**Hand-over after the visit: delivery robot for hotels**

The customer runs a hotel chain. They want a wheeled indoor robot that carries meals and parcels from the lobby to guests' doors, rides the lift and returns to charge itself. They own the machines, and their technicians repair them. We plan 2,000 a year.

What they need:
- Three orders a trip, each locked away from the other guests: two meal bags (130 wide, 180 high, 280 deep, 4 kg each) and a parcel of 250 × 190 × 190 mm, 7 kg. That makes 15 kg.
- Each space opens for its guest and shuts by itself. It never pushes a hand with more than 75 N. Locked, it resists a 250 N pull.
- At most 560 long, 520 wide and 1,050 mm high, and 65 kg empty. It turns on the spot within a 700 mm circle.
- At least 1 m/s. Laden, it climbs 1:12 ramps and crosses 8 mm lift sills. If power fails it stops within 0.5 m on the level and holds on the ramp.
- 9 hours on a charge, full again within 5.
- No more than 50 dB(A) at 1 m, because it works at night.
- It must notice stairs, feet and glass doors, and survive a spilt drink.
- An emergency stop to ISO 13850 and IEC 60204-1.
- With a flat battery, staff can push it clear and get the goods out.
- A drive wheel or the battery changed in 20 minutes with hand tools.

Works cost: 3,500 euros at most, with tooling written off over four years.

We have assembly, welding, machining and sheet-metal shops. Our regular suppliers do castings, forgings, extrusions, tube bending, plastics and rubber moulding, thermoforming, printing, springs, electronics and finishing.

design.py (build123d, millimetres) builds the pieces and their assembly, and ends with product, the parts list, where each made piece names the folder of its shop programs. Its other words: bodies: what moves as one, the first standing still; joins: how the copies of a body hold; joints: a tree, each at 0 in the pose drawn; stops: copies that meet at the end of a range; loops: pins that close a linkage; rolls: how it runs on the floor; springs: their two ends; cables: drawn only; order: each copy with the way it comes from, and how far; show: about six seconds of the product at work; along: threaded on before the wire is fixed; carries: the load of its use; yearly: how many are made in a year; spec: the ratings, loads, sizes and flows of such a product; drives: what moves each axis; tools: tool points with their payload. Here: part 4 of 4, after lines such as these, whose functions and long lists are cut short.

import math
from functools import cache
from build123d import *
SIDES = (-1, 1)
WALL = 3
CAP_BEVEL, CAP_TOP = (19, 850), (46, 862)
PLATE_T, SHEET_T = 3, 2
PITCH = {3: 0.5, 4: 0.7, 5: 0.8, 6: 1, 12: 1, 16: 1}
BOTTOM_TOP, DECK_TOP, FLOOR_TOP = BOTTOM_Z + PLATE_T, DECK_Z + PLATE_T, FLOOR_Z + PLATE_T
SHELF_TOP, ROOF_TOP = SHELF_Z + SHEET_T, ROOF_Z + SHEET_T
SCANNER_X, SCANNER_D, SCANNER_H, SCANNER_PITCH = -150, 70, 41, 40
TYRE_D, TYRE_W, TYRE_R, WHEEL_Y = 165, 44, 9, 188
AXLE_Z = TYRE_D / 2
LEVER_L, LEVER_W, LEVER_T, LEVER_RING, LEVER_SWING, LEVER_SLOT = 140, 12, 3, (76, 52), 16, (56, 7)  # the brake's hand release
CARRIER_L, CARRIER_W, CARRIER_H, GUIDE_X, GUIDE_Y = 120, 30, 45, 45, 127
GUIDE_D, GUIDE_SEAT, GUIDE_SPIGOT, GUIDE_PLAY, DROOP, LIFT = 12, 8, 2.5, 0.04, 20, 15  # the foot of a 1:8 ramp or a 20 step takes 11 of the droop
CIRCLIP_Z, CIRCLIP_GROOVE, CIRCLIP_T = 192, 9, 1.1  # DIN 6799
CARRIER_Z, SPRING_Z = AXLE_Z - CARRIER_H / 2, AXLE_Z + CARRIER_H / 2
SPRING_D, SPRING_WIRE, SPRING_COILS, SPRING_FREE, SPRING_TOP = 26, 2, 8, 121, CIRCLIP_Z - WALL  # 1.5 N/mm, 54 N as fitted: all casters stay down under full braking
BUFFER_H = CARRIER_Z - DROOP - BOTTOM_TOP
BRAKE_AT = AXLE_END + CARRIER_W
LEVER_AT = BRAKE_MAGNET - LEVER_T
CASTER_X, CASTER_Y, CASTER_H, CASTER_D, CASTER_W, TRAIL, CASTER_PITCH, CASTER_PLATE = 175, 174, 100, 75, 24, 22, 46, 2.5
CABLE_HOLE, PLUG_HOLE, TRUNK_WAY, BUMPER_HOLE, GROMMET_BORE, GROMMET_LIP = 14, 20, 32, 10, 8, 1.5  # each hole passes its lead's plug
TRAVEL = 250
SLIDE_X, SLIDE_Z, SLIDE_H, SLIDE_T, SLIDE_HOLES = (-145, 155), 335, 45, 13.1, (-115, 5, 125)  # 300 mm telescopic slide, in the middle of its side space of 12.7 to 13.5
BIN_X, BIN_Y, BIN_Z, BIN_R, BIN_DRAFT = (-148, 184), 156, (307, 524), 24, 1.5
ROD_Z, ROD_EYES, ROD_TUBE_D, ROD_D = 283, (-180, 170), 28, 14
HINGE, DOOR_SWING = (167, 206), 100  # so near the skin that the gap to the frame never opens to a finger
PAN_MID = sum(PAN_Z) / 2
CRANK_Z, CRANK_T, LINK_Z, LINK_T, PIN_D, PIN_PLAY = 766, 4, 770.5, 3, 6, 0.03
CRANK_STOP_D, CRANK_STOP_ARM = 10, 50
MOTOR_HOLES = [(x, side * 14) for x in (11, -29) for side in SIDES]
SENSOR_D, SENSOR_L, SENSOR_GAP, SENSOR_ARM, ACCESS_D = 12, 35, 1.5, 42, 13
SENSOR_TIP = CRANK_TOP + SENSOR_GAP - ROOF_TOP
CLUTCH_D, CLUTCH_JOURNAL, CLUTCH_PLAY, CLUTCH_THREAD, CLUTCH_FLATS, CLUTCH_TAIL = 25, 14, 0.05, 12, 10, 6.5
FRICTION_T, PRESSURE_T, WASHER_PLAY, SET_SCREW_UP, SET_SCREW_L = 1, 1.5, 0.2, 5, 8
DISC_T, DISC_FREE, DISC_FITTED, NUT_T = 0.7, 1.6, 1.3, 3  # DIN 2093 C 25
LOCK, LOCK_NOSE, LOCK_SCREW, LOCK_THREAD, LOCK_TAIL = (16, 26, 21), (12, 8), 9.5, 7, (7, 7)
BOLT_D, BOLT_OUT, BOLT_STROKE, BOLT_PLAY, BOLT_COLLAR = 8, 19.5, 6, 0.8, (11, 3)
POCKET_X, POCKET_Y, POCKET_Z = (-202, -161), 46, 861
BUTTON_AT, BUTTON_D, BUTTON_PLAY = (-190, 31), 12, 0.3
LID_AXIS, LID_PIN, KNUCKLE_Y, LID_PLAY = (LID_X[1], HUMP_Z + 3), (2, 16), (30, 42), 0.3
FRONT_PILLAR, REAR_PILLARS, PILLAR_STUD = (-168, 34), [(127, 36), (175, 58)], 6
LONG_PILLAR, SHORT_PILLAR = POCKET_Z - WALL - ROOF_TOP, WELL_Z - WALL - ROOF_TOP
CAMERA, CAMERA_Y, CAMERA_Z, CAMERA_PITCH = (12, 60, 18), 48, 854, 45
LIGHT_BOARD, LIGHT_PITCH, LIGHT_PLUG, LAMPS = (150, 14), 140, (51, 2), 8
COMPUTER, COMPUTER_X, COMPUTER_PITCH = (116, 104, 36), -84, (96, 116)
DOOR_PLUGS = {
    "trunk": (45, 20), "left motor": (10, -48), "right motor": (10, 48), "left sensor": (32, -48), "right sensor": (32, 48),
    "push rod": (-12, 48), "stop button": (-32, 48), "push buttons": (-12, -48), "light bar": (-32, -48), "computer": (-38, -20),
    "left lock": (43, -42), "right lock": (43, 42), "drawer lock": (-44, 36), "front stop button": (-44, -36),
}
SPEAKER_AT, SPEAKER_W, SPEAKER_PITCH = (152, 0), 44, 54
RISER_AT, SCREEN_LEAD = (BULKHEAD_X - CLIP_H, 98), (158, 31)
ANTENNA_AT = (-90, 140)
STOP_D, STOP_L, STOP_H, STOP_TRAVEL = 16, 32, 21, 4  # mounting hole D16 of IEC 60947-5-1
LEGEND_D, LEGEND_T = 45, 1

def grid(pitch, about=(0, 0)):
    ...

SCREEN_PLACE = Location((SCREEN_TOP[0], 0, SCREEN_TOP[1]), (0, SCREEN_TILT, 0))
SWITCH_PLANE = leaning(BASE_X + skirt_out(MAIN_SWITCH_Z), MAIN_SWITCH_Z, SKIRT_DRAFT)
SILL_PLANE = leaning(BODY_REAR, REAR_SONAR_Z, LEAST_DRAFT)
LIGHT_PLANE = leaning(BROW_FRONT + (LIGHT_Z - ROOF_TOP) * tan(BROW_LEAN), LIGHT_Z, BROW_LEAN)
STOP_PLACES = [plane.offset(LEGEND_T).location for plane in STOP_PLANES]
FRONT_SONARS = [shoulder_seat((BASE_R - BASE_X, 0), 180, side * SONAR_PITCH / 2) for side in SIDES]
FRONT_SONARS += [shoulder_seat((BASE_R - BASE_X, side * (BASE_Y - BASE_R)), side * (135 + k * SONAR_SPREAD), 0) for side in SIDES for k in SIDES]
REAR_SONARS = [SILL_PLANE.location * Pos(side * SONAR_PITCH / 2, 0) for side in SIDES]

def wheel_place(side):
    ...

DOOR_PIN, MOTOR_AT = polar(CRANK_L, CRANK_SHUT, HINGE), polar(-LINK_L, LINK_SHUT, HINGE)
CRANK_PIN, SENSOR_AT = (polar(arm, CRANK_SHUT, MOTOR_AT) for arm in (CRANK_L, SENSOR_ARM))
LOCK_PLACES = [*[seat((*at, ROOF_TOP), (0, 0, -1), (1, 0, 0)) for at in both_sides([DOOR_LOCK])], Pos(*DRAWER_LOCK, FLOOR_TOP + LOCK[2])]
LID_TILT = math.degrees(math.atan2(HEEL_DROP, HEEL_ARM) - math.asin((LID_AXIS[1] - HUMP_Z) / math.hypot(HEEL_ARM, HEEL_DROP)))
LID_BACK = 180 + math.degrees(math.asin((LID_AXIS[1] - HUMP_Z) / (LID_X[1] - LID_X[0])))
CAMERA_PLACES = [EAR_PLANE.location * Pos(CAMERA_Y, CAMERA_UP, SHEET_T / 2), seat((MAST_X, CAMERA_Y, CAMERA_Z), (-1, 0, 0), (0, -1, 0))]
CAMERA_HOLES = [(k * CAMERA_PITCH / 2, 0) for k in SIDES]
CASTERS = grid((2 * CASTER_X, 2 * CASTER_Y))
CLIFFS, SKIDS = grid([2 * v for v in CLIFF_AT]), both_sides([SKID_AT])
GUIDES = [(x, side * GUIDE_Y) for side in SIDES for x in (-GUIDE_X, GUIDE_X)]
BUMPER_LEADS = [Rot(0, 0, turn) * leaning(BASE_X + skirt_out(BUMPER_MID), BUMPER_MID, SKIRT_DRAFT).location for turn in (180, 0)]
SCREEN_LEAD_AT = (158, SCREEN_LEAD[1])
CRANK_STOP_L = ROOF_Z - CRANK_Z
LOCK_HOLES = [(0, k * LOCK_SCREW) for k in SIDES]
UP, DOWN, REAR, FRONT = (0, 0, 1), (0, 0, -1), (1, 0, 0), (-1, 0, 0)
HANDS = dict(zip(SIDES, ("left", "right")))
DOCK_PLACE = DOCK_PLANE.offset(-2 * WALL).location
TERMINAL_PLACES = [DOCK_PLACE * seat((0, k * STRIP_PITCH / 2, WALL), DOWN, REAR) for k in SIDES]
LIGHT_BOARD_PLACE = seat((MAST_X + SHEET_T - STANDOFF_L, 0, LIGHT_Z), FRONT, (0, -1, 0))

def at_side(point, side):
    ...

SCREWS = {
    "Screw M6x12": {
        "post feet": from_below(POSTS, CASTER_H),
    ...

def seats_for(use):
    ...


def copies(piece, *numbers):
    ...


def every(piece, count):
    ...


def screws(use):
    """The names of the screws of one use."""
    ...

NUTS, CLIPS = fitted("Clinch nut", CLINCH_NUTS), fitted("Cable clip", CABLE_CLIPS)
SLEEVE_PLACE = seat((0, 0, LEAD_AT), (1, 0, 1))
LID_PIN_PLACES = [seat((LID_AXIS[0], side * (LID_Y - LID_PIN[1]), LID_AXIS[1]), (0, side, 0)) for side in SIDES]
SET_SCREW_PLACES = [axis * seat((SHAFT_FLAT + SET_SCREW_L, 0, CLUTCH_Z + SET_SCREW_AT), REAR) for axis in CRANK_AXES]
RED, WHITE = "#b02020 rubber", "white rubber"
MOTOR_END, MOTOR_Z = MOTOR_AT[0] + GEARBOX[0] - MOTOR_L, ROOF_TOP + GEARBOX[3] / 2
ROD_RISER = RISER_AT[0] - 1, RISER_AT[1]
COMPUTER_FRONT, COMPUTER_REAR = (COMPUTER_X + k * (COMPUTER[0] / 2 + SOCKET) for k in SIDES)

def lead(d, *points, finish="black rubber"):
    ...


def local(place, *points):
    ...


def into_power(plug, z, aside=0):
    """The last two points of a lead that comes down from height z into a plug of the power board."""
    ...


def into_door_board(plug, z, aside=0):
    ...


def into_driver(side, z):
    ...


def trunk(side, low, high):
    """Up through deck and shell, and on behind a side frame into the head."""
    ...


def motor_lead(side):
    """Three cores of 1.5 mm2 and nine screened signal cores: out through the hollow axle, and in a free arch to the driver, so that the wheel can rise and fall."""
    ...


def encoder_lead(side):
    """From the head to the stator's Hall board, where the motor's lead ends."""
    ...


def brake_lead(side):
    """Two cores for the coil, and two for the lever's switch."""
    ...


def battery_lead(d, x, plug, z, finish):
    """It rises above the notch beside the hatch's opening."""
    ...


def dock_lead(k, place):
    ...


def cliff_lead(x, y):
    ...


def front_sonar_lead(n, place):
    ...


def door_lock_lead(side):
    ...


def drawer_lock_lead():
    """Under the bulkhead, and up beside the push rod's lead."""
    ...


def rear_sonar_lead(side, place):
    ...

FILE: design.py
def stop_lead():
    """Forward between the right trunk and the door's motor, and round that motor's end."""
    tail, knee = local(STOP_PLACES[0], (0, 0, -STOP_L), (0, 0, -STOP_L - 28))
    return lead(4, tail, knee, *[(-8, y, knee.Z) for y in (knee.Y, 62)], *into_door_board("stop button", 810), finish=RED)


def front_stop_lead():
    """Round the computer, over the light bar's lead and under those of the push buttons."""
    tail, knee = local(STOP_PLACES[1], (0, 0, -STOP_L), (0, 0, -STOP_L - 28))
    return lead(4, tail, knee, (-30, -90, 805), *into_door_board("front stop button", 805), finish=RED)


def button_lead(side):
    at, level = at_side(BUTTON_AT, side), 812 - 2 * side
    past_computer = [(x, -78, level) for x in (-198, -10)]
    return lead(2, (*at, POCKET_Z - 20), (*at, level + 14), (-198, at[1] - 6, level), *past_computer, *into_door_board("push buttons", level, -2 * side), finish=WHITE)


def camera_lead(side, place):
    start, below = local(place, *[(0, -CAMERA[2] / 2 - down, CAMERA[0] / 2) for down in (0, 5)])
    return lead(3, start, *[below] * (side < 0), (below.X, below.Y, 826), (-182, below.Y, 826), (-162, side * 44, 808), (COMPUTER_FRONT, side * 44, 808))

CABLES = [
    battery_lead(5, -64, "battery", 152, RED),
    battery_lead(3, -54, "battery data", 150, WHITE),
    lead(5, *local(SWITCH_PLANE.location, (0, 0, -20), (0, 0, -50)), (140, 20, 178), *into_power("main switch", 178), finish=RED),
    lead(4, *into_power("wheel driver", 168)[::-1], *into_driver(1, 168), finish=RED),
    lead(2.5, *into_power("driver bus", 168)[::-1], *into_driver(-1, 168), finish=WHITE),
    *[wheel_lead(side) for wheel_lead in (motor_lead, encoder_lead, brake_lead) for side in SIDES],
    *[dock_lead(k, place) for k, place in zip(SIDES, TERMINAL_PLACES)],
    lead(3, (SCANNER_X, 0, DECK_TOP), (SCANNER_X, 0, 178), *into_power("scanner", 178)),
    *[front_sonar_lead(n, place) for n, place in enumerate(FRONT_SONARS)],
    *[rear_sonar_lead(side, place) for side, place in zip(SIDES, REAR_SONARS)],
    *[cliff_lead(x, y) for x, y in CLIFFS],
    lead(2, *local(BUMPER_LEADS[0], (0, 0, 0), (0, 0, -22)), (-125, -66, 128), *into_power("front bumper", 140), finish=WHITE),
    lead(2, *local(BUMPER_LEADS[1], (0, 0, 0), (0, 0, -22)), (140, -70, 136), (-40, -70, 136), *into_power("rear bumper", 138), finish=WHITE),
    lead(6, *into_power("door board", 158)[::-1], (100, 0, 158), *trunk(1, 172, 821), *into_door_board("trunk", 821)),
    lead(7, *into_power("computer", 180)[::-1], (95, -40, 180), *trunk(-1, 172, 820), (20, -42, 820), (COMPUTER_REAR, -42, 812)),
    lead(3, *into_door_board("computer", 808)[::-1], (COMPUTER_REAR, DOOR_PLUGS["computer"][1], 808)),
    *[
        lead(3, *[(x, side * MOTOR_AT[1], MOTOR_Z) for x in (MOTOR_END, MOTOR_END - 12)], (MOTOR_END - 12, side * 88, 806), *into_door_board(f"{hand} motor", 808))
        for side, hand in HANDS.items()
    ],
    *[lead(2.5, (*at_side(SENSOR_AT, side), ROOF_TOP + SENSOR_TIP + SENSOR_L), (*at_side(SENSOR_AT, side), 821), *into_door_board(f"{hand} sensor", 821), finish=WHITE) for side, hand in HANDS.items()],
    lead(5, (-150, ROD_TUBE_D / 2, ROD_Z), (-150, 30, ROD_Z), (ROD_RISER[0], 30, ROD_Z), (*ROD_RISER, ROD_Z), (*ROD_RISER, 805), (-10, 76, 808), *into_door_board("push rod", 817)),
    *[door_lock_lead(side) for side in SIDES],
    drawer_lock_lead(),
    stop_lead(),
    front_stop_lead(),
    *[button_lead(side) for side in SIDES],
    lead(2, *local(LIGHT_BOARD_PLACE, (*LIGHT_PLUG, 0), (*LIGHT_PLUG, -18)), (-150, -68, 798), (-10, -68, 798), *into_door_board("light bar", 804), finish=WHITE),
    *[camera_lead(side, place) for side, place in zip(SIDES, CAMERA_PLACES)],
    lead(4, *local(SCREEN_PLACE, (*SCREEN_LEAD_AT, -11), (*SCREEN_LEAD_AT, -35)), (*SCREEN_LEAD, 812), (130, 4, 812), (COMPUTER_REAR, 8, 812)),
    lead(2, (SPEAKER_AT[0] - SPEAKER_W / 2, SPEAKER_AT[1], 798), (122, SPEAKER_AT[1], 798), (100, -8, 808), (COMPUTER_REAR, -8, 808), finish=WHITE),
    *[lead(1.5, (*at_side(ANTENNA_AT, side), CAP_TOP[1] - WALL - 1), (*at_side(ANTENNA_AT, side), 835), (-130, side * 42, 835), (-130, side * 42, ROOF_TOP + COMPUTER[2])) for side in SIDES],
]


GREY, ORANGE, FRAME_PAINT = "#b9bbb7 plastic", "#e2641a", "dark grey paint"


def made(name, material, finish, **more):
    return {name: {"folder": name.lower().replace(" ", "_"), "material": material, "finish": finish, **more}}


def bought(name, what, finish=None, grams=None, **more):
    given = {"bought": what, "finish": finish, "grams": grams, **more}
    return {name: {key: value for key, value in given.items() if value is not None}}


def thread(d, points, z0, z1, male=False):
    return [{"male": male, "d": d, "pitch": PITCH[d], "from": [x, y, z0], "to": [x, y, z1]} for x, y in points]


def put(names, way=None, travel=30):
    names = [names] if isinstance(names, str) else names
    return {"put": names, "from": list(way), "travel": travel} if way else {"put": names}


def along_axes(parts, travel):
    """The steps that bring in parts of (name, place), each along its own axis."""
    ways = {}
    for name, place in parts:
        ways.setdefault(tuple(round(v, 4) + 0 for v in place.z_axis.direction), []).append(name)
    return [put(names, way, travel) for way, names in ways.items()]


def drive_in(use, pick=slice(None)):
    return along_axes(list(zip(screws(use), seats_for(use)))[pick], 22)


def dressed(sheet):
    """The steps that lay a sheet down and give it its clinch nuts and cable clips."""
    return [put(sheet), *along_axes([(name, place) for name, on, place in NUTS + CLIPS if on == sheet], 5)]


def nuts_of(sheet):
    return [name for name, on, _ in NUTS if on == sheet]


def group(name, *steps):
    return {"group": name, "steps": list(steps)}


def normal(place):
    return [round(v, 4) for v in place.z_axis.direction]


HUB_MOTOR = "frameless outer-rotor brushless motor 24 V 150 W with Hall sensors"
DOOR_MOTOR = "DC gear motor 12 V 15 rpm, worm, 8 mm shaft that bears 5 N m, with Hall feedback"
PUSH_ROD = "linear actuator 12 V 250 mm stroke 90 mm/s, which 40 N push back, with Hall feedback and end-switch outputs"
BRAKE = "spring-applied disc brake 5 N m 24 V 12 W, 3 W held, with latching hand release and lever switch"
SOLENOID_LOCK = "solenoid lock 12 V 3.6 W, locked without current, 8 mm bevelled bolt that holds 400 N"
STOP_BUTTON = "latching emergency stop button 16 mm 24 V 3 A, two NC contacts"
SLIDE, CASTER, ENCODER = "ball-bearing telescopic slide 45 x 300", "swivel castor 75 mm", "magnetic ring encoder 4096 counts"
SONAR = "snap-in ultrasonic sensor 5 V with RS485"
STANDARDS = {"Screw": "ISO7380 ", "Cap": "ISO4762 ", "Tapping": "TAPPING "}

PIECES = [
    *[made(name, "ABS", GREY) for name in ("Base shell", "Left frame", "Right frame", "Sill", "Header", "Brow", "Cap", "Service lid")],
    *[made(name, "ABS", GREY) for name in ("Left door", "Right door", "Drawer front", "Screen bezel", "Screen back")],
    made("Orange shell", "ABS", f"{ORANGE} paint"),
    *[made(name, "ABS", f"{ORANGE} plastic") for name in ("Liner", "Bin")],
    made("Dock panel", "ABS", GREY),
    made("Visor", "acrylic", "#101214 plastic"),
    made("Light bar", "acrylic", "#2a3cff plastic"),
    made("Bumper", "rubber EPDM", "black rubber"),
    made("Tyre", "rubber NR", "black rubber"),
    made("Charging strip", "brass C260", "nickel"),
    *[made(name, "mild steel S235", "zinc steel") for name in ("Bottom plate", "Caster bridge", "Deck", "Crank", "Pressure washer", "Link", "Axle clamp")],
    *[made(name, "mild steel S235", FRAME_PAINT) for name in ("Cargo floor", "Screen stand", "Screen bracket")],
    *[made(name, "galvanised steel DX51D", "zinc steel") for name in ("Battery hatch", "Battery cover", "Left wall", "Right wall", "Bulkhead", "Roof", "Clevis", "Camera mast")],
    *[made(name, "galvanised steel DX51D", FRAME_PAINT) for name in ("Shelf", "Tray")],  # hands meet their edges, which are brushed before the coat
    made("Slot wall", "steel DC01", FRAME_PAINT),
    made("Door pan", "aluminium 5052-H32", "aluminium"),
    *[made(name, "free-cutting steel 11SMnPb30", "zinc steel") for name in ("Post", "Slot spacer")],
    made("Clutch hub", "free-cutting steel 11SMnPb30", "blackened steel", threads=thread(CLUTCH_THREAD, [(0, 0)], 0, CLUTCH_TAIL - 1.5 * PITCH[CLUTCH_THREAD], male=True)),
    made("Hinge rod", "stainless steel 303", "stainless steel"),
    made("Guide", "hardened shaft steel", "steel"),
    made("Spring seat", "PA6", "white plastic"),
    made("Axle", "steel C45", "blackened steel"),
    made("Wheel carrier", "aluminium 6061-T6", "aluminium"),
    *[made(name, "aluminium A380", "aluminium") for name in ("Hub", "Hub cover")],
    made("Spring", "spring steel", "spring steel"),
    *[made(name, "FR4", "green plastic") for name in ("Power board", "Door board", "Light board")],
    bought("Wheel stator", HUB_MOTOR, "copper", 1050),
    bought("Wheel rotor", HUB_MOTOR, "steel", 420),
    bought("Brake", BRAKE, "zinc steel", 520),
    bought("Brake disc", BRAKE, "dark grey plastic", 35),
    bought("Brake lever", BRAKE, "zinc steel", 85),
    bought("Encoder head", ENCODER, "green plastic", 3),
    bought("Encoder ring", ENCODER, "black plastic", 8),
    bought("Bearing inner ring", "BEARING 6003"),
    bought("Bearing outer ring", "BEARING 6003"),
    bought("Guide bush", "long linear ball bush LM12LUU 12 x 21 x 57", "steel", 80),
    bought("Circlip", f"DIN6799 {CIRCLIP_GROOVE}"),
    bought("Buffer", f"rubber buffer 26 x 11.5 x {BUFFER_H:g}", "black rubber", material="rubber"),
    bought("Caster plate", CASTER, "zinc steel", 130),
    bought("Caster fork", CASTER, "zinc steel", 145),
    bought("Caster wheel", CASTER, "dark grey plastic", 115),
    bought("Skid", "nylon foot 18 x 18 for M4", "black plastic", material="PA6"),
    bought("Battery", "lithium-ion battery pack 25.2 V 20 Ah with protection board, thermistor, charge switch and RS485 gauge", "#2f6fc0 plastic", 3400),
    bought("Battery pad", "self-adhesive foam pad 3 mm", "black rubber", material="foam"),
    bought("Axle bush", "rubber cable bush 9 x 7.2", "black rubber", material="rubber"),
    bought("Lead sleeve", "silicone cable sleeve 8.7 x 7.2", "black rubber", material="silicone"),
    bought("Cable clip", "self-adhesive cable clip for 5 to 7 mm", "white plastic", material="PA6"),
    bought("Wheel driver", "two-channel hub servo driver 24 V 15 A with CAN", "black paint", 380),
    bought("Laser scanner", "planar laser scanner 5 V 2 W", "black plastic", 190, threads=thread(3, grid((SCANNER_PITCH, SCANNER_PITCH)), 0, 6)),
    bought("Front sonar", SONAR, GREY, 6),
    bought("Rear sonar", SONAR, "black plastic", 6),
    bought("Cliff sensor", "snap-in infrared distance sensor 5 V with RS485", "black plastic", 5),
    bought("Ring terminal", "crimp ring terminal M3 for 1.5 mm2, bent at a right angle", "nickel", material="copper"),
    bought("Contact strip", "ribbon contact switch 14 x 2 with 8k2 end resistor, self-adhesive", "black rubber", 25, material="rubber"),
    bought("Main switch", "snap-in round rocker switch 20 mm 24 V 10 A", "#b02020 plastic", 8),
    bought("Push rod body", PUSH_ROD, "aluminium", 380),
    bought("Push rod", PUSH_ROD, "stainless steel", 140),
    bought("Slide outer", SLIDE, "zinc steel", 250),
    bought("Slide inner", SLIDE, "zinc steel", 110),
    bought("Lock", SOLENOID_LOCK, "zinc steel", 45, threads=thread(3, LOCK_HOLES, 0, -LOCK_THREAD) + thread(3, LOCK_HOLES, -LOCK[2], LOCK_THREAD - LOCK[2])),
    bought("Lock bolt", SOLENOID_LOCK, "stainless steel", 13),
    bought("Door motor", DOOR_MOTOR, "zinc", 240, threads=thread(4, MOTOR_HOLES, 0, 8)),
    bought("Door motor shaft", DOOR_MOTOR, "steel", 25),
    bought("Set screw", f"ISO4026 M4x{SET_SCREW_L}"),
    bought("Friction washer", "friction washer 25 x 14.2 x 1", "#5a3a22 plastic", material="phenolic laminate"),
    bought("Disc spring", "disc spring 25 x 12.2 x 0.7, 400 N at 0.3 mm", "blackened steel", material="spring steel", flexible=True),
    bought("Clutch nut", "thin steel nut M12 x 1 x 3 with locking patch", "zinc steel", threads=thread(CLUTCH_THREAD, [(0, 0)], 0, NUT_T)),
    bought("Crank stop", f"round steel spacer {CRANK_STOP_D} x {CRANK_STOP_L} with M4 stud", "zinc steel", threads=thread(4, [(0, 0)], 0, -PILLAR_STUD, male=True)),
    bought("Hinge bush", "polymer flanged bush 8 x 10 x 4", "#d8c98a plastic", material="acetal (POM)"),
    bought("Hinge spacer", "nylon spacer 8.2 x 14 x 11.5", "white plastic", material="PA6"),
    bought("Shoulder screw", "shoulder screw 6 x 4 M4", "stainless steel", threads=thread(4, [(0, 0)], 0, -4, male=True)),
    bought("Door sensor", "inductive proximity switch 12 mm 12 V, NPN open collector", "black plastic", 15, threads=thread(SENSOR_D, [(0, 0)], SENSOR_TIP + SENSOR_L, -SHEET_T, male=True)),
    bought("Depth camera", "depth camera module USB 5 V 2 W", "black plastic", 25, threads=thread(3, CAMERA_HOLES, 0, 6)),
    bought("Computer", "navigation computer 12 V 15 W with fan, Wi-Fi, 4G and lift radio", "dark grey paint", 450),
    bought("Speaker", "boxed speaker 4 ohm 3 W", "black plastic", 45),
    bought("Display", "10.1 inch touch display 12 V 5 W with cover glass", "#1c2630 plastic", 420),
    bought("Stop button", STOP_BUTTON, "#e6c319 plastic", 18, threads=thread(STOP_D, [(0, 0)], 0, -STOP_L, male=True)),
    bought("Stop mushroom", STOP_BUTTON, "#c81e1e plastic", 4),
    bought("Stop legend", f"yellow legend disc {LEGEND_D} x {STOP_D} for an emergency stop", "#e6c319 plastic", 2),
    bought("Push button", "push button 12 mm 24 V 2 A", "stainless steel", 8, threads=thread(BUTTON_D, [(0, 0)], 0, -20, male=True)),
    *[bought(f"Panel nut M{d}", f"panel nut M{d} x 1", "nickel", threads=thread(d, [(0, 0)], 0, NUT_T)) for d in (BUTTON_D, STOP_D)],
    bought("Antenna", "self-adhesive film antenna", "black plastic", 2),
    *[
        bought(name, f"hexagon spacer M4 x {length}, male-female", "zinc steel", threads=thread(4, [(0, 0)], 0, -PILLAR_STUD, male=True) + thread(4, [(0, 0)], length, length - 10))
        for name, length in (("Long pillar", LONG_PILLAR), ("Short pillar", SHORT_PILLAR))
    ],
    *[
        bought(name, f"slit rubber grommet {hole} x {GROMMET_BORE} for {t} mm sheet", "black rubber", material="rubber")
        for name, hole, t in (("Deck grommet", TRUNK_WAY, PLATE_T), ("Roof grommet", PLUG_HOLE, SHEET_T))
    ],
    bought("Lid pin", "half-length grooved pin 2 x 16", "stainless steel"),
    bought("Standoff", "STANDOFF M3x8"),
    bought("Clinch nut", "CLINCH M4"),
    bought("Insert", "INSERT M4x8"),
    bought("Clevis bolt", "ISO4762 M5x40"),
    bought("Lock nut", "ISO7040 M5"),
    bought("Flanged screw M5x10", "flanged button head screw M5 x 10", "zinc steel", threads=thread(5, [(0, 0)], 0, -10, male=True)),
    *[bought(name, STANDARDS[name.split()[0]] + name.split()[-1]) for name in SCREWS if name.split()[0] in STANDARDS],
]

BODIES, JOINTS, STOPS, LOOPS, SPRINGS, DRIVES, JOINS = {"frame": ["Bottom plate-1"]}, [], [], [], [], [], []
WHEEL_STEPS, CLAMP_STEPS, DOOR_STEPS, CRANK_STEPS = [], [], [], []
LOCKS = ("left lock", "right lock", "drawer lock")

for n, (side, hand) in enumerate(HANDS.items(), 1):
    pair = 2 * n - 1, 2 * n
    out, inward = (0, side, 0), (0, -side, 0)
    own = {piece: f"{piece}-{n}" for entry in PIECES for piece in entry}
    door, inner, outer = f"{hand.capitalize()} door-1", copies("Bearing inner ring", *pair), copies("Bearing outer ring", *pair)

    # Sprung drive wheel
    BODIES[f"{hand} carrier"] = [own[piece] for piece in ("Wheel carrier", "Axle", "Axle clamp", "Axle bush", "Lead sleeve", "Wheel stator", "Encoder head", "Brake")]
    BODIES[f"{hand} carrier"] += inner + copies("Guide bush", *pair) + screws(f"{hand} clamp")
    BODIES[f"{hand} wheel"] = [own[piece] for piece in ("Hub", "Hub cover", "Tyre", "Wheel rotor", "Encoder ring", "Brake disc")] + outer + screws(f"{hand} wheel")
    JOINTS += [
        {"name": f"{hand} suspension", "type": "slide", "on": "frame", "moves": f"{hand} carrier", "at": [0, side * GUIDE_Y, AXLE_Z], "axis": UP, "range": [-DROOP, LIFT]},
        {"name": f"{hand} wheel", "type": "hinge", "on": f"{hand} carrier", "moves": f"{hand} wheel", "at": [0, side * WHEEL_Y, AXLE_Z], "axis": [0, -1, 0]},
    ]
    lever = [own["Brake lever"], own["Brake"]]
    BODIES[f"{hand} brake lever"] = lever[:1]
    JOINTS.append({
        "name": f"{hand} brake lever", "type": "hinge", "on": f"{hand} carrier", "moves": f"{hand} brake lever",
        "at": [0, side * (WHEEL_Y + BRAKE_AT + LEVER_AT + LEVER_T / 2), AXLE_Z], "axis": out, "range": [0, LEVER_SWING], "holds_by": lever,
    })
    STOPS += [{"joint": f"{hand} brake lever", "at": at, "between": lever} for at in (0, LEVER_SWING)]
    STOPS += [{"joint": f"{hand} suspension", "at": -DROOP, "between": [own["Wheel carrier"], f"Buffer-{pair[0]}"]}]
    STOPS += [{"joint": f"{hand} suspension", "at": LIFT, "between": [f"Guide bush-{pair[0]}", f"Spring seat-{pair[0]}"]}]
    SPRINGS += [{"copy": f"Spring-{k}", "from": [f"{hand} carrier", [*GUIDES[k - 1], SPRING_Z]], "to": ["frame", [*GUIDES[k - 1], SPRING_TOP]]} for k in pair]
    DRIVES.append({"joint": f"{hand} wheel", "by": [own["Wheel stator"], own["Wheel rotor"]], "rated": 5, "peak": 12, "speed": 729, "brake": True})
    JOINS += [[name, own["Wheel carrier"], "glue"] for name in copies("Guide bush", *pair)] + [[f"Buffer-{k}", f"Guide-{k}", "press"] for k in pair]
    JOINS += [[name, own["Axle"], "press"] for name in (own["Wheel stator"], own["Axle bush"], own["Lead sleeve"])]
    JOINS += [[outer[0], own["Hub cover"], "press"], [outer[1], own["Hub"], "press"], [own["Tyre"], own["Hub"], "press"]]
    JOINS += [[own["Wheel rotor"], own["Hub"], "glue"], [own["Encoder ring"], own["Hub cover"], "glue"], [own["Encoder head"], own["Wheel stator"], "glue"]]
    WHEEL_STEPS += [  # each bearing is pressed home by its outer ring, and then slips on the axle
        group(
            f"{hand} stator", put(own["Axle"]), put(own["Lead sleeve"], normal(wheel_place(side) * SLEEVE_PLACE), 15),
            put(own["Wheel stator"], out, 40), put(own["Encoder head"], inward),
        ),
        group(f"{hand} cover", put(own["Hub cover"]), put([inner[0], outer[0]], out), put(own["Encoder ring"], out)),
        group(
            f"{hand} motor", put(own["Hub"]), put([inner[1], outer[1]], inward, 50), put(own["Wheel rotor"], inward, 50), put(own["Tyre"], inward, 50),
            put(f"@{hand} stator", inward, 50), put(f"@{hand} cover", inward, 70), *drive_in(f"{hand} wheel"),
            put([own["Brake"], own["Brake disc"], own["Brake lever"]], inward, 55), put(own["Axle bush"], inward, 10),
        ),
        group(f"{hand} carrier", put(own["Wheel carrier"]), put(copies("Guide bush", *pair), UP, 50)),
    ]
    CLAMP_STEPS += [put(f"@{hand} motor", DOWN, 220), put(own["Axle clamp"], DOWN, 70), *drive_in(f"{hand} clamp")]

    # Door with its clutch, crank and link
    hinge, motor, crank_pin, door_pin = (at_side(point, side) for point in (HINGE, MOTOR_AT, CRANK_PIN, DOOR_PIN))
    BODIES[f"{hand} door"] = [door, own["Door pan"], *nuts_of(own["Door pan"]), f"Shoulder screw-{n + 2}", *copies("Hinge bush", *pair), *screws(f"{hand} door")]
    linings, unlocked = copies("Friction washer", *pair), {f"{hand} lock": BOLT_STROKE}
    BODIES[f"{hand} crank"] = [own[piece] for piece in ("Door motor shaft", "Clutch hub", "Set screw", "Crank", "Pressure washer", "Disc spring", "Clutch nut", "Shoulder screw")]
    BODIES[f"{hand} crank"] += linings  # the clutch slips only under a hand, and has no joint of its own
    BODIES[f"{hand} link"] = [own["Link"]]
    JOINTS += [
        {"name": f"{hand} crank", "type": "hinge", "on": "frame", "moves": f"{hand} crank", "at": [*motor, CRANK_Z], "axis": [0, 0, side], "range": [0, DOOR_SWING], "after": unlocked},
        {"name": f"{hand} link", "type": "hinge", "on": f"{hand} crank", "moves": f"{hand} link", "at": [*crank_pin, LINK_Z], "axis": [0, 0, side]},
        {"name": f"{hand} door", "type": "hinge", "on": "frame", "moves": f"{hand} door", "at": [*hinge, PAN_MID], "axis": [0, 0, side], "range": [0, DOOR_SWING], "after": unlocked},
    ]
    STOPS.append({"joint": f"{hand} crank", "at": DOOR_SWING, "between": [own["Crank"], own["Crank stop"]]})
    LOOPS.append({"between": [f"{hand} link", f"{hand} door"], "at": [*door_pin, LINK_Z], "axis": UP})
    DRIVES.append({"joint": f"{hand} crank", "by": [own["Door motor"], own["Door motor shaft"]], "rated": 0.8, "peak": 1, "speed": 90, "brake": False})
    JOINS += [[name, own["Door pan"], "press"] for name in copies("Hinge bush", *pair)]
    DOOR_STEPS.append(group(
        f"{hand} door", *dressed(own["Door pan"]), put(f"Hinge bush-{pair[0]}", DOWN), put(f"Hinge bush-{pair[1]}", UP), put(door, REAR, 60), *drive_in(f"{hand} door"),
    ))
    DOOR_STEPS += [
        group(f"{hand} door motor", put([own["Door motor"], own["Door motor shaft"]]), put(own["Clutch hub"], DOWN), put(own["Set screw"], normal(SET_SCREW_PLACES[n - 1]), 12)),
        group(f"{hand} crank", put(own["Crank"]), put(own["Link"], UP), put(own["Shoulder screw"], UP)),
    ]
    CRANK_STEPS += [put(name, DOWN) for name in (linings[0], f"@{hand} crank", linings[1], own["Pressure washer"], own["Disc spring"], own["Clutch nut"])]

for n, (name, place) in enumerate(zip(LOCKS, LOCK_PLACES), 1):
    unit = [f"Lock-{n}", f"Lock bolt-{n}"]
    BODIES[name] = unit[1:]
    JOINTS.append({"name": name, "type": "slide", "on": "frame", "moves": name, "at": list(place.position), "axis": [-v for v in normal(place)], "range": [0, BOLT_STROKE]})
    STOPS += [{"joint": name, "at": at, "between": unit} for at in (0, BOLT_STROKE)]
    DRIVES.append({"joint": name, "by": unit, "rated": 1, "peak": 2, "speed": 100, "brake": False})

for n, (x, y) in enumerate(CASTERS, 1):
    BODIES |= {f"caster fork {n}": [f"Caster fork-{n}"], f"caster wheel {n}": [f"Caster wheel-{n}"]}
    JOINTS += [
        {"name": f"caster swivel {n}", "type": "hinge", "on": "frame", "moves": f"caster fork {n}", "at": [x, y, CASTER_H], "axis": UP},
        {"name": f"caster wheel {n}", "type": "hinge", "on": f"caster fork {n}", "moves": f"caster wheel {n}", "at": [x + TRAIL, y, CASTER_D / 2], "axis": [0, -1, 0]},
    ]

BODIES["drawer"] = ["Tray-1", "Drawer front-1", "Bin-1", "Push rod-1", "Clevis-2", "Clevis bolt-2", "Lock nut-2", *every("Slide inner", 2), *nuts_of("Tray-1"), *nuts_of("Clevis-2")]
BODIES["drawer"] += [name for use in ("tray", "tray clevis", "bin", "drawer front") for name in screws(use)]
JOINTS.append({"name": "drawer", "type": "slide", "on": "frame", "moves": "drawer", "at": [0, 0, SLIDE_Z], "axis": REAR, "range": [0, TRAVEL], "after": {"drawer lock": BOLT_STROKE}})
STOPS += [{"joint": "drawer", "at": at, "between": ["Push rod-1", "Push rod body-1"]} for at in (0, TRAVEL)]  # its end switches stop it there, just short of metal
DRIVES.append({"joint": "drawer", "by": ["Push rod body-1", "Push rod-1"], "rated": 50, "peak": 80, "speed": 90, "brake": False})

BODIES["lid"] = ["Service lid-1"]
LID_RANGE = [0, round(LID_BACK - LID_TILT, 1)]
JOINTS.append({"name": "lid", "type": "hinge", "on": "frame", "moves": "lid", "at": [LID_AXIS[0], 0, LID_AXIS[1]], "axis": [0, 1, 0], "range": LID_RANGE, "holds_by": "hand"})
STOPS += [{"joint": "lid", "at": at, "between": ["Service lid-1", "Cap-1"]} for at in LID_RANGE]

# Each stop button's own spring and latch carry its mushroom.
for n, place in enumerate(STOP_PLACES, 1):
    unit = [f"Stop mushroom-{n}", f"Stop button-{n}"]
    BODIES[f"stop mushroom {n}"] = unit[:1]
    JOINTS.append({
        "name": f"stop button {n}", "type": "slide", "on": "frame", "moves": f"stop mushroom {n}",
        "at": list(place.position), "axis": normal(place), "range": [-STOP_TRAVEL, 0], "holds_by": unit,
    })
    STOPS += [{"joint": f"stop button {n}", "at": at, "between": unit} for at in (-STOP_TRAVEL, 0)]

JOINS += [[name, sheet, "press"] for name, sheet, _ in NUTS] + [[name, sheet, "glue"] for name, sheet, _ in CLIPS]
JOINS += [[name, "Screen back-1", "press"] for name in every("Insert", 4)]  # melted in with a hot tip
JOINS += [[f"Standoff-{n}", sheet, "press"] for n, sheet in enumerate(["Battery cover-1"] * 8 + ["Roof-1"] * 4 + ["Camera mast-1"] * 2, 1)]
JOINS += [[name, "Base shell-1", "snap"] for name in ["Main switch-1", *every("Front sonar", 6)]] + [[name, "Sill-1", "snap"] for name in every("Rear sonar", 2)]
JOINS += [[name, "Base shell-1", "glue"] for name in ["Dock panel-1", *every("Contact strip", 2), *every("Bumper", 2)]]
JOINS += [[name, "Cap-1", "glue"] for name in ["Visor-1", *every("Antenna", 2)]]
JOINS += [[name, "Deck-1", "snap"] for name in every("Deck grommet", 3)] + [["Roof grommet-1", "Roof-1", "snap"]]  # buttoned in by their rubber lips
JOINS += [["Light bar-1", "Brow-1", "glue"], ["Display-1", "Screen bezel-1", "glue"], ["Battery pad-1", "Battery-1", "glue"]]
JOINS += [[name, "Cap-1", "press"] for name in every("Lid pin", 2)] + [[name, "Bottom plate-1", "snap"] for name in every("Cliff sensor", 4)]

SCREEN_UP, DOCK_OUT = normal(SCREEN_PLACE), normal(DOCK_PLACE)
SCREEN_DOWN, DOCK_IN = ([-v for v in out] for out in (SCREEN_UP, DOCK_OUT))
STOP_STEPS = []
for n, place in enumerate(STOP_PLACES, 1):
    STOP_STEPS += [put(f"Stop legend-{n}", normal(place)), put([f"Stop button-{n}", f"Stop mushroom-{n}"], normal(place), 60)]
    STOP_STEPS.append(put(f"Panel nut M16-{n}", [-v for v in normal(place)], 60))

ORDER = [
    *WHEEL_STEPS,
    *[
        group(
            f"bridge {n}", put(f"Caster bridge-{n}"), put(copies("Post", 2 * n - 1, 2 * n), UP), *drive_in("post feet", slice(2 * n - 2, 2 * n)),
            *[put([f"Caster {piece}-{k}" for piece in ("plate", "fork", "wheel")], DOWN) for k in (2 * n - 1, 2 * n)], *drive_in("casters", slice(8 * n - 8, 8 * n)),
        )
        for n in (1, 2)
    ],
    group("battery cover", put("Battery cover-1"), put(every("Standoff", 8), DOWN, 12), put(["Power board-1", "Wheel driver-1"], UP), *drive_in("base boards")),
    group("battery", *dressed("Battery hatch-1"), put("Battery-1", UP), put("Battery pad-1", UP), put("@battery cover", UP, 90), *drive_in("battery cover")),
    *[group(sheet.lower(), *dressed(f"{sheet}-1")) for sheet in ("Left wall", "Right wall", "Bulkhead")],
    *[group(f"clevis {n}", *dressed(f"Clevis-{n}")) for n in (1, 2)],
    group("deck", *dressed("Deck-1"), put(every("Deck grommet", 3), UP, 8), put(["Laser scanner-1", *every("Slot spacer", 4)], UP), *drive_in("spacer feet"), *drive_in("scanner")),
    group("dock panel", put("Dock panel-1"), put(every("Charging strip", 2), DOCK_OUT), *drive_in("strips"), put(every("Ring terminal", 2), DOCK_IN), *drive_in("terminals")),
    group(
        "base shell", put("Base shell-1"), put("@dock panel", DOCK_IN, 20), put("Main switch-1", normal(SWITCH_PLANE.location)),
        *[put(f"Front sonar-{n}", normal(place)) for n, place in enumerate(FRONT_SONARS, 1)],
        *[put(f"{piece}-{n}", way, 170) for n, way in ((1, FRONT), (2, REAR)) for piece in ("Contact strip", "Bumper")],
    ),
    group(
        "cargo floor", *dressed("Cargo floor-1"), put("Slot wall-1", DOWN), *drive_in("slot wall"), put("@clevis 1", UP), *drive_in("floor clevis"),
        put(["Lock-3", "Lock bolt-3"], UP), *drive_in("drawer lock"),
        put(["Push rod body-1", "Push rod-1"], UP), put("@clevis 2", UP), put(every("Clevis bolt", 2), (0, 1, 0), 45), put(every("Lock nut", 2), (0, -1, 0), 15),
    ),
    group("sill", put("Sill-1"), put(every("Rear sonar", 2), normal(SILL_PLANE.location))),
    group("shelf", *dressed("Shelf-1"), put(every("Hinge rod", 2), UP), *drive_in("hinge feet")),
    group(
        "tray", *dressed("Tray-1"), *[put(f"Slide inner-{n}", (0, side, 0)) for n, side in enumerate(SIDES, 1)], *drive_in("tray"),
        put("Drawer front-1", REAR, 60), *drive_in("drawer front"),
    ),
    *DOOR_STEPS,
    group(
        "roof", *dressed("Roof-1"), put("Roof grommet-1", UP, 8), put(copies("Standoff", 9, 10, 11, 12), DOWN, 12),
        *[put(f"@{hand} door motor", UP) for hand in HANDS.values()], *drive_in("gearmotors"),
        *[put([f"Lock-{n}", f"Lock bolt-{n}"], UP) for n in (1, 2)], *drive_in("door locks"),
        put(every("Door sensor", 2) + every("Crank stop", 2), DOWN), put(every("Panel nut M12", 2), UP), *CRANK_STEPS,
    ),
    group(
        "camera mast", put("Camera mast-1"), put(copies("Standoff", 13, 14), REAR, 12), put("Light board-1", FRONT),
        *along_axes(zip(every("Depth camera", 2), CAMERA_PLACES), 30), *drive_in("cameras"), *drive_in("light board"),
    ),
    group("brow", put("Brow-1"), put("Light bar-1", normal(LIGHT_PLANE.location))),
    group("screen front", put("Screen bezel-1"), put("Display-1", SCREEN_UP)),
    group(
        "screen", put("Screen back-1"), put(every("Insert", 4), SCREEN_DOWN, 12), put("@screen front", SCREEN_UP, 40), *drive_in("screen"),
        put("Screen bracket-1", SCREEN_DOWN), *drive_in("bracket"),
    ),
    group("screen stand", *dressed("Screen stand-1")),
    group(
        "cap", put("Cap-1"), put("Visor-1", FRONT), put(every("Antenna", 2), DOWN, 60), put(every("Push button", 2), UP, 60), put(copies("Panel nut M12", 3, 4), DOWN, 60),
        *STOP_STEPS,
    ),
    *[group(f"guide {n}", put(f"Guide-{n}"), put(f"Buffer-{n}", DOWN)) for n in range(1, 5)],
    *dressed("Bottom plate-1"), put(every("Cliff sensor", 4) + every("Skid", 2), DOWN), *drive_in("skids"),
    put("@bridge 1", UP, 60), put("@bridge 2", UP, 60), *drive_in("bridges"),
    *[put(f"@guide {n}", UP) for n in range(1, 5)], *drive_in("guide feet"), put("@left carrier", UP, 150), put("@right carrier", UP, 150),
    put(every("Spring", 4), UP, 110), put(every("Spring seat", 4), UP, 90), put(every("Circlip", 4), FRONT, 20),
    put("@deck", UP), *drive_in("deck"), *drive_in("guide heads"),
    put("@base shell", UP, 260), *drive_in("base shell"),
    *CLAMP_STEPS, put("@battery", DOWN, 140), *drive_in("hatch"),  # from below, as they are changed in service
    put("@cargo floor", UP, 80), *drive_in("floor"),
    put("@left wall", UP, 60), put("@right wall", UP, 60), *drive_in("walls"),
    put("@bulkhead", FRONT, 60), *drive_in("bulkhead"),
    *[put(f"Slide outer-{n}", REAR, 320) for n in (1, 2)], *drive_in("slides"),
    put("Orange shell-1", FRONT, 350), *drive_in("orange shell"),
    put("Left frame-1", (0, -1, 0), 70), put("Right frame-1", (0, 1, 0), 70), *drive_in("frames"),
    put("@sill", REAR, 100), *drive_in("sill"),
    put("@tray", REAR, 400) | {"aside": {"Lock bolt-3": [0, 0, -BOLT_STROKE]}}, *drive_in("tray clevis"),
    put("Bin-1", UP, 520), *drive_in("bin"),
    {"put": ["@shelf"], "path": [[0, 0, 9], [400, 0, 0]]}, *drive_in("shelf"), put(every("Liner", 2), REAR, 400), *drive_in("liners"),
    put("@left door", UP, 300), put("@right door", UP, 300), put(every("Hinge spacer", 2), UP),
    put("@roof", UP, 70), *drive_in("roof"), *drive_in("hinge rods"), put(copies("Shoulder screw", 3, 4), UP),
    put(["Header-1"], UP, 50), put("@brow", FRONT, 180), *drive_in("brow and header"),
    put("@camera mast", UP, 60), put(["Computer-1", "Door board-1", "Speaker-1"], UP, 60), *drive_in("head units"), *drive_in("door board"),
    put(every("Long pillar", 2) + every("Short pillar", 4), UP),
    put("@cap", UP, 80), *drive_in("cap"), put("Service lid-1", UP), *along_axes(zip(every("Lid pin", 2), LID_PIN_PLACES), 20),
    put("@screen stand", UP), *drive_in("stand foot"), put("@screen", UP), *drive_in("stand top"),
]

OPEN = {"left crank": DOOR_SWING, "right crank": DOOR_SWING, "drawer": TRAVEL}

product = {
    "name": "Hotel delivery robot",
    "yearly": 2000,
    "pieces": {name: piece for entry in PIECES for name, piece in entry.items()},
    "bodies": BODIES,
    "joins": JOINS,
    "joints": JOINTS,
    "stops": STOPS,
    "loops": LOOPS,
    "springs": SPRINGS,
    "drives": DRIVES,
    "rolls": {"along": FRONT, "wheels": [["left wheel", "Tyre-1"], ["right wheel", "Tyre-2"], *[[f"caster wheel {n}", f"Caster wheel-{n}"] for n in range(1, 5)]]},
    "tools": [{"on": "Bin-1", "at": [sum(BIN_X) / 2, 0, BIN_Z[0]], "payload_kg": 7}],
    "carries": [{"on": ["Bin-1"], "newtons": 70}, {"on": every("Liner", 2), "newtons": 80}],

    # Rails. The pack gives 25.2 V through a 15 A fuse; the dock charges it with 6 A through an ideal diode. The main switch feeds the stop loop and the last two rails.
    #   25.2 V 12 A, behind two stop relays in series; a third switches the precharge resistor across the second: wheel driver.
    #   12 V 3 A, behind the relays: the door board's bridges and locks.
    #   12 V 3 A: computer, which feeds display, cameras, speaker and its own fan; the door board's controller; light bar.      5 V 1 A: scanner, sonars, cliff sensors, watchdog.
    # Hub motors with their Hall sensors and encoders: wheel driver, by the lead through each axle; it talks CAN to the computer.
    #   It limits the robot to 1.05 m/s, and to 0.1 m/s in reverse.
    # Brakes, 24 V, and their levers' switches: power board, by their own leads. The width of the computer's pulses sets what each takes from the pack: 0.5 A to lift and 0.12 A held.
    #   Without current they hold 121 N: 1.7 times what the loaded robot (71 kg) needs on 6 degrees, 1.4 times on 1:8. From 1.05 m/s it stops in 0.32 m, down 6 degrees in 0.8 m.
    #   The left push button lifts them for pushing; with no power at all, a lever on each does, which a rod reaches through the scanner's slot.
    # Door motors with their encoders, push rod with its Hall sensor and end switches: a bridge each on the door board, by their own leads.
    #   A door's bridge limits it to 0.5 A (1 N m, 5 N at the edge), the drawer's to 1 A (50 N); the controller reads current and travel, and reverses on a hand.
    #   A hand on an open door slips its clutch at 10 N; the door's sensor then finds the shut place again.
    # Locks of both doors and the drawer, 12 V 0.3 A each: door board, by their own leads. They fall in by their springs, and hold 400 N each without current.
    # Door sensors, power button, light bar: door board, which talks to the computer by a serial lead.
    # Scanner (serial), sonars, cliff sensors and the pack's gauge (RS485), bumper strips, dock voltage: power board, then the left trunk to the computer.
    # Stop buttons: two contacts each, which the door board puts in series with the other button's, and then the right trunk. The first pair feeds the first relay and the brakes; the second the other two relays and the watchdog's enable.
    #   Either alone takes the supply off all drives and shuts both brakes. The computer reads the battery line behind each stop relay, and so finds a welded contact.
    # Watchdog: a bumper that is pressed or has a broken lead, or a brake's lever that is thrown, drops second and third relay and brakes without the computer;
    #   so does 0.1 s without the computer's pulses.
    "cables": CABLES,
    "order": ORDER,
    "show": [
        {"move": {"roll": 500}, "seconds": 1},
        {"light": True, "seconds": 0.2},
        {"move": dict.fromkeys(LOCKS, BOLT_STROKE), "seconds": 0.2},
        {"move": OPEN, "seconds": 2.8},
        {"move": dict.fromkeys(OPEN, 0), "seconds": 2.8},
        {"move": dict.fromkeys(LOCKS, 0), "seconds": 0.2},
        {"move": {"roll": 0}, "seconds": 1},
    ],
    "spec": {"size": [503, 514, 952], "grams": 56000, "volts": 25.2, "run_hours": 9},
}
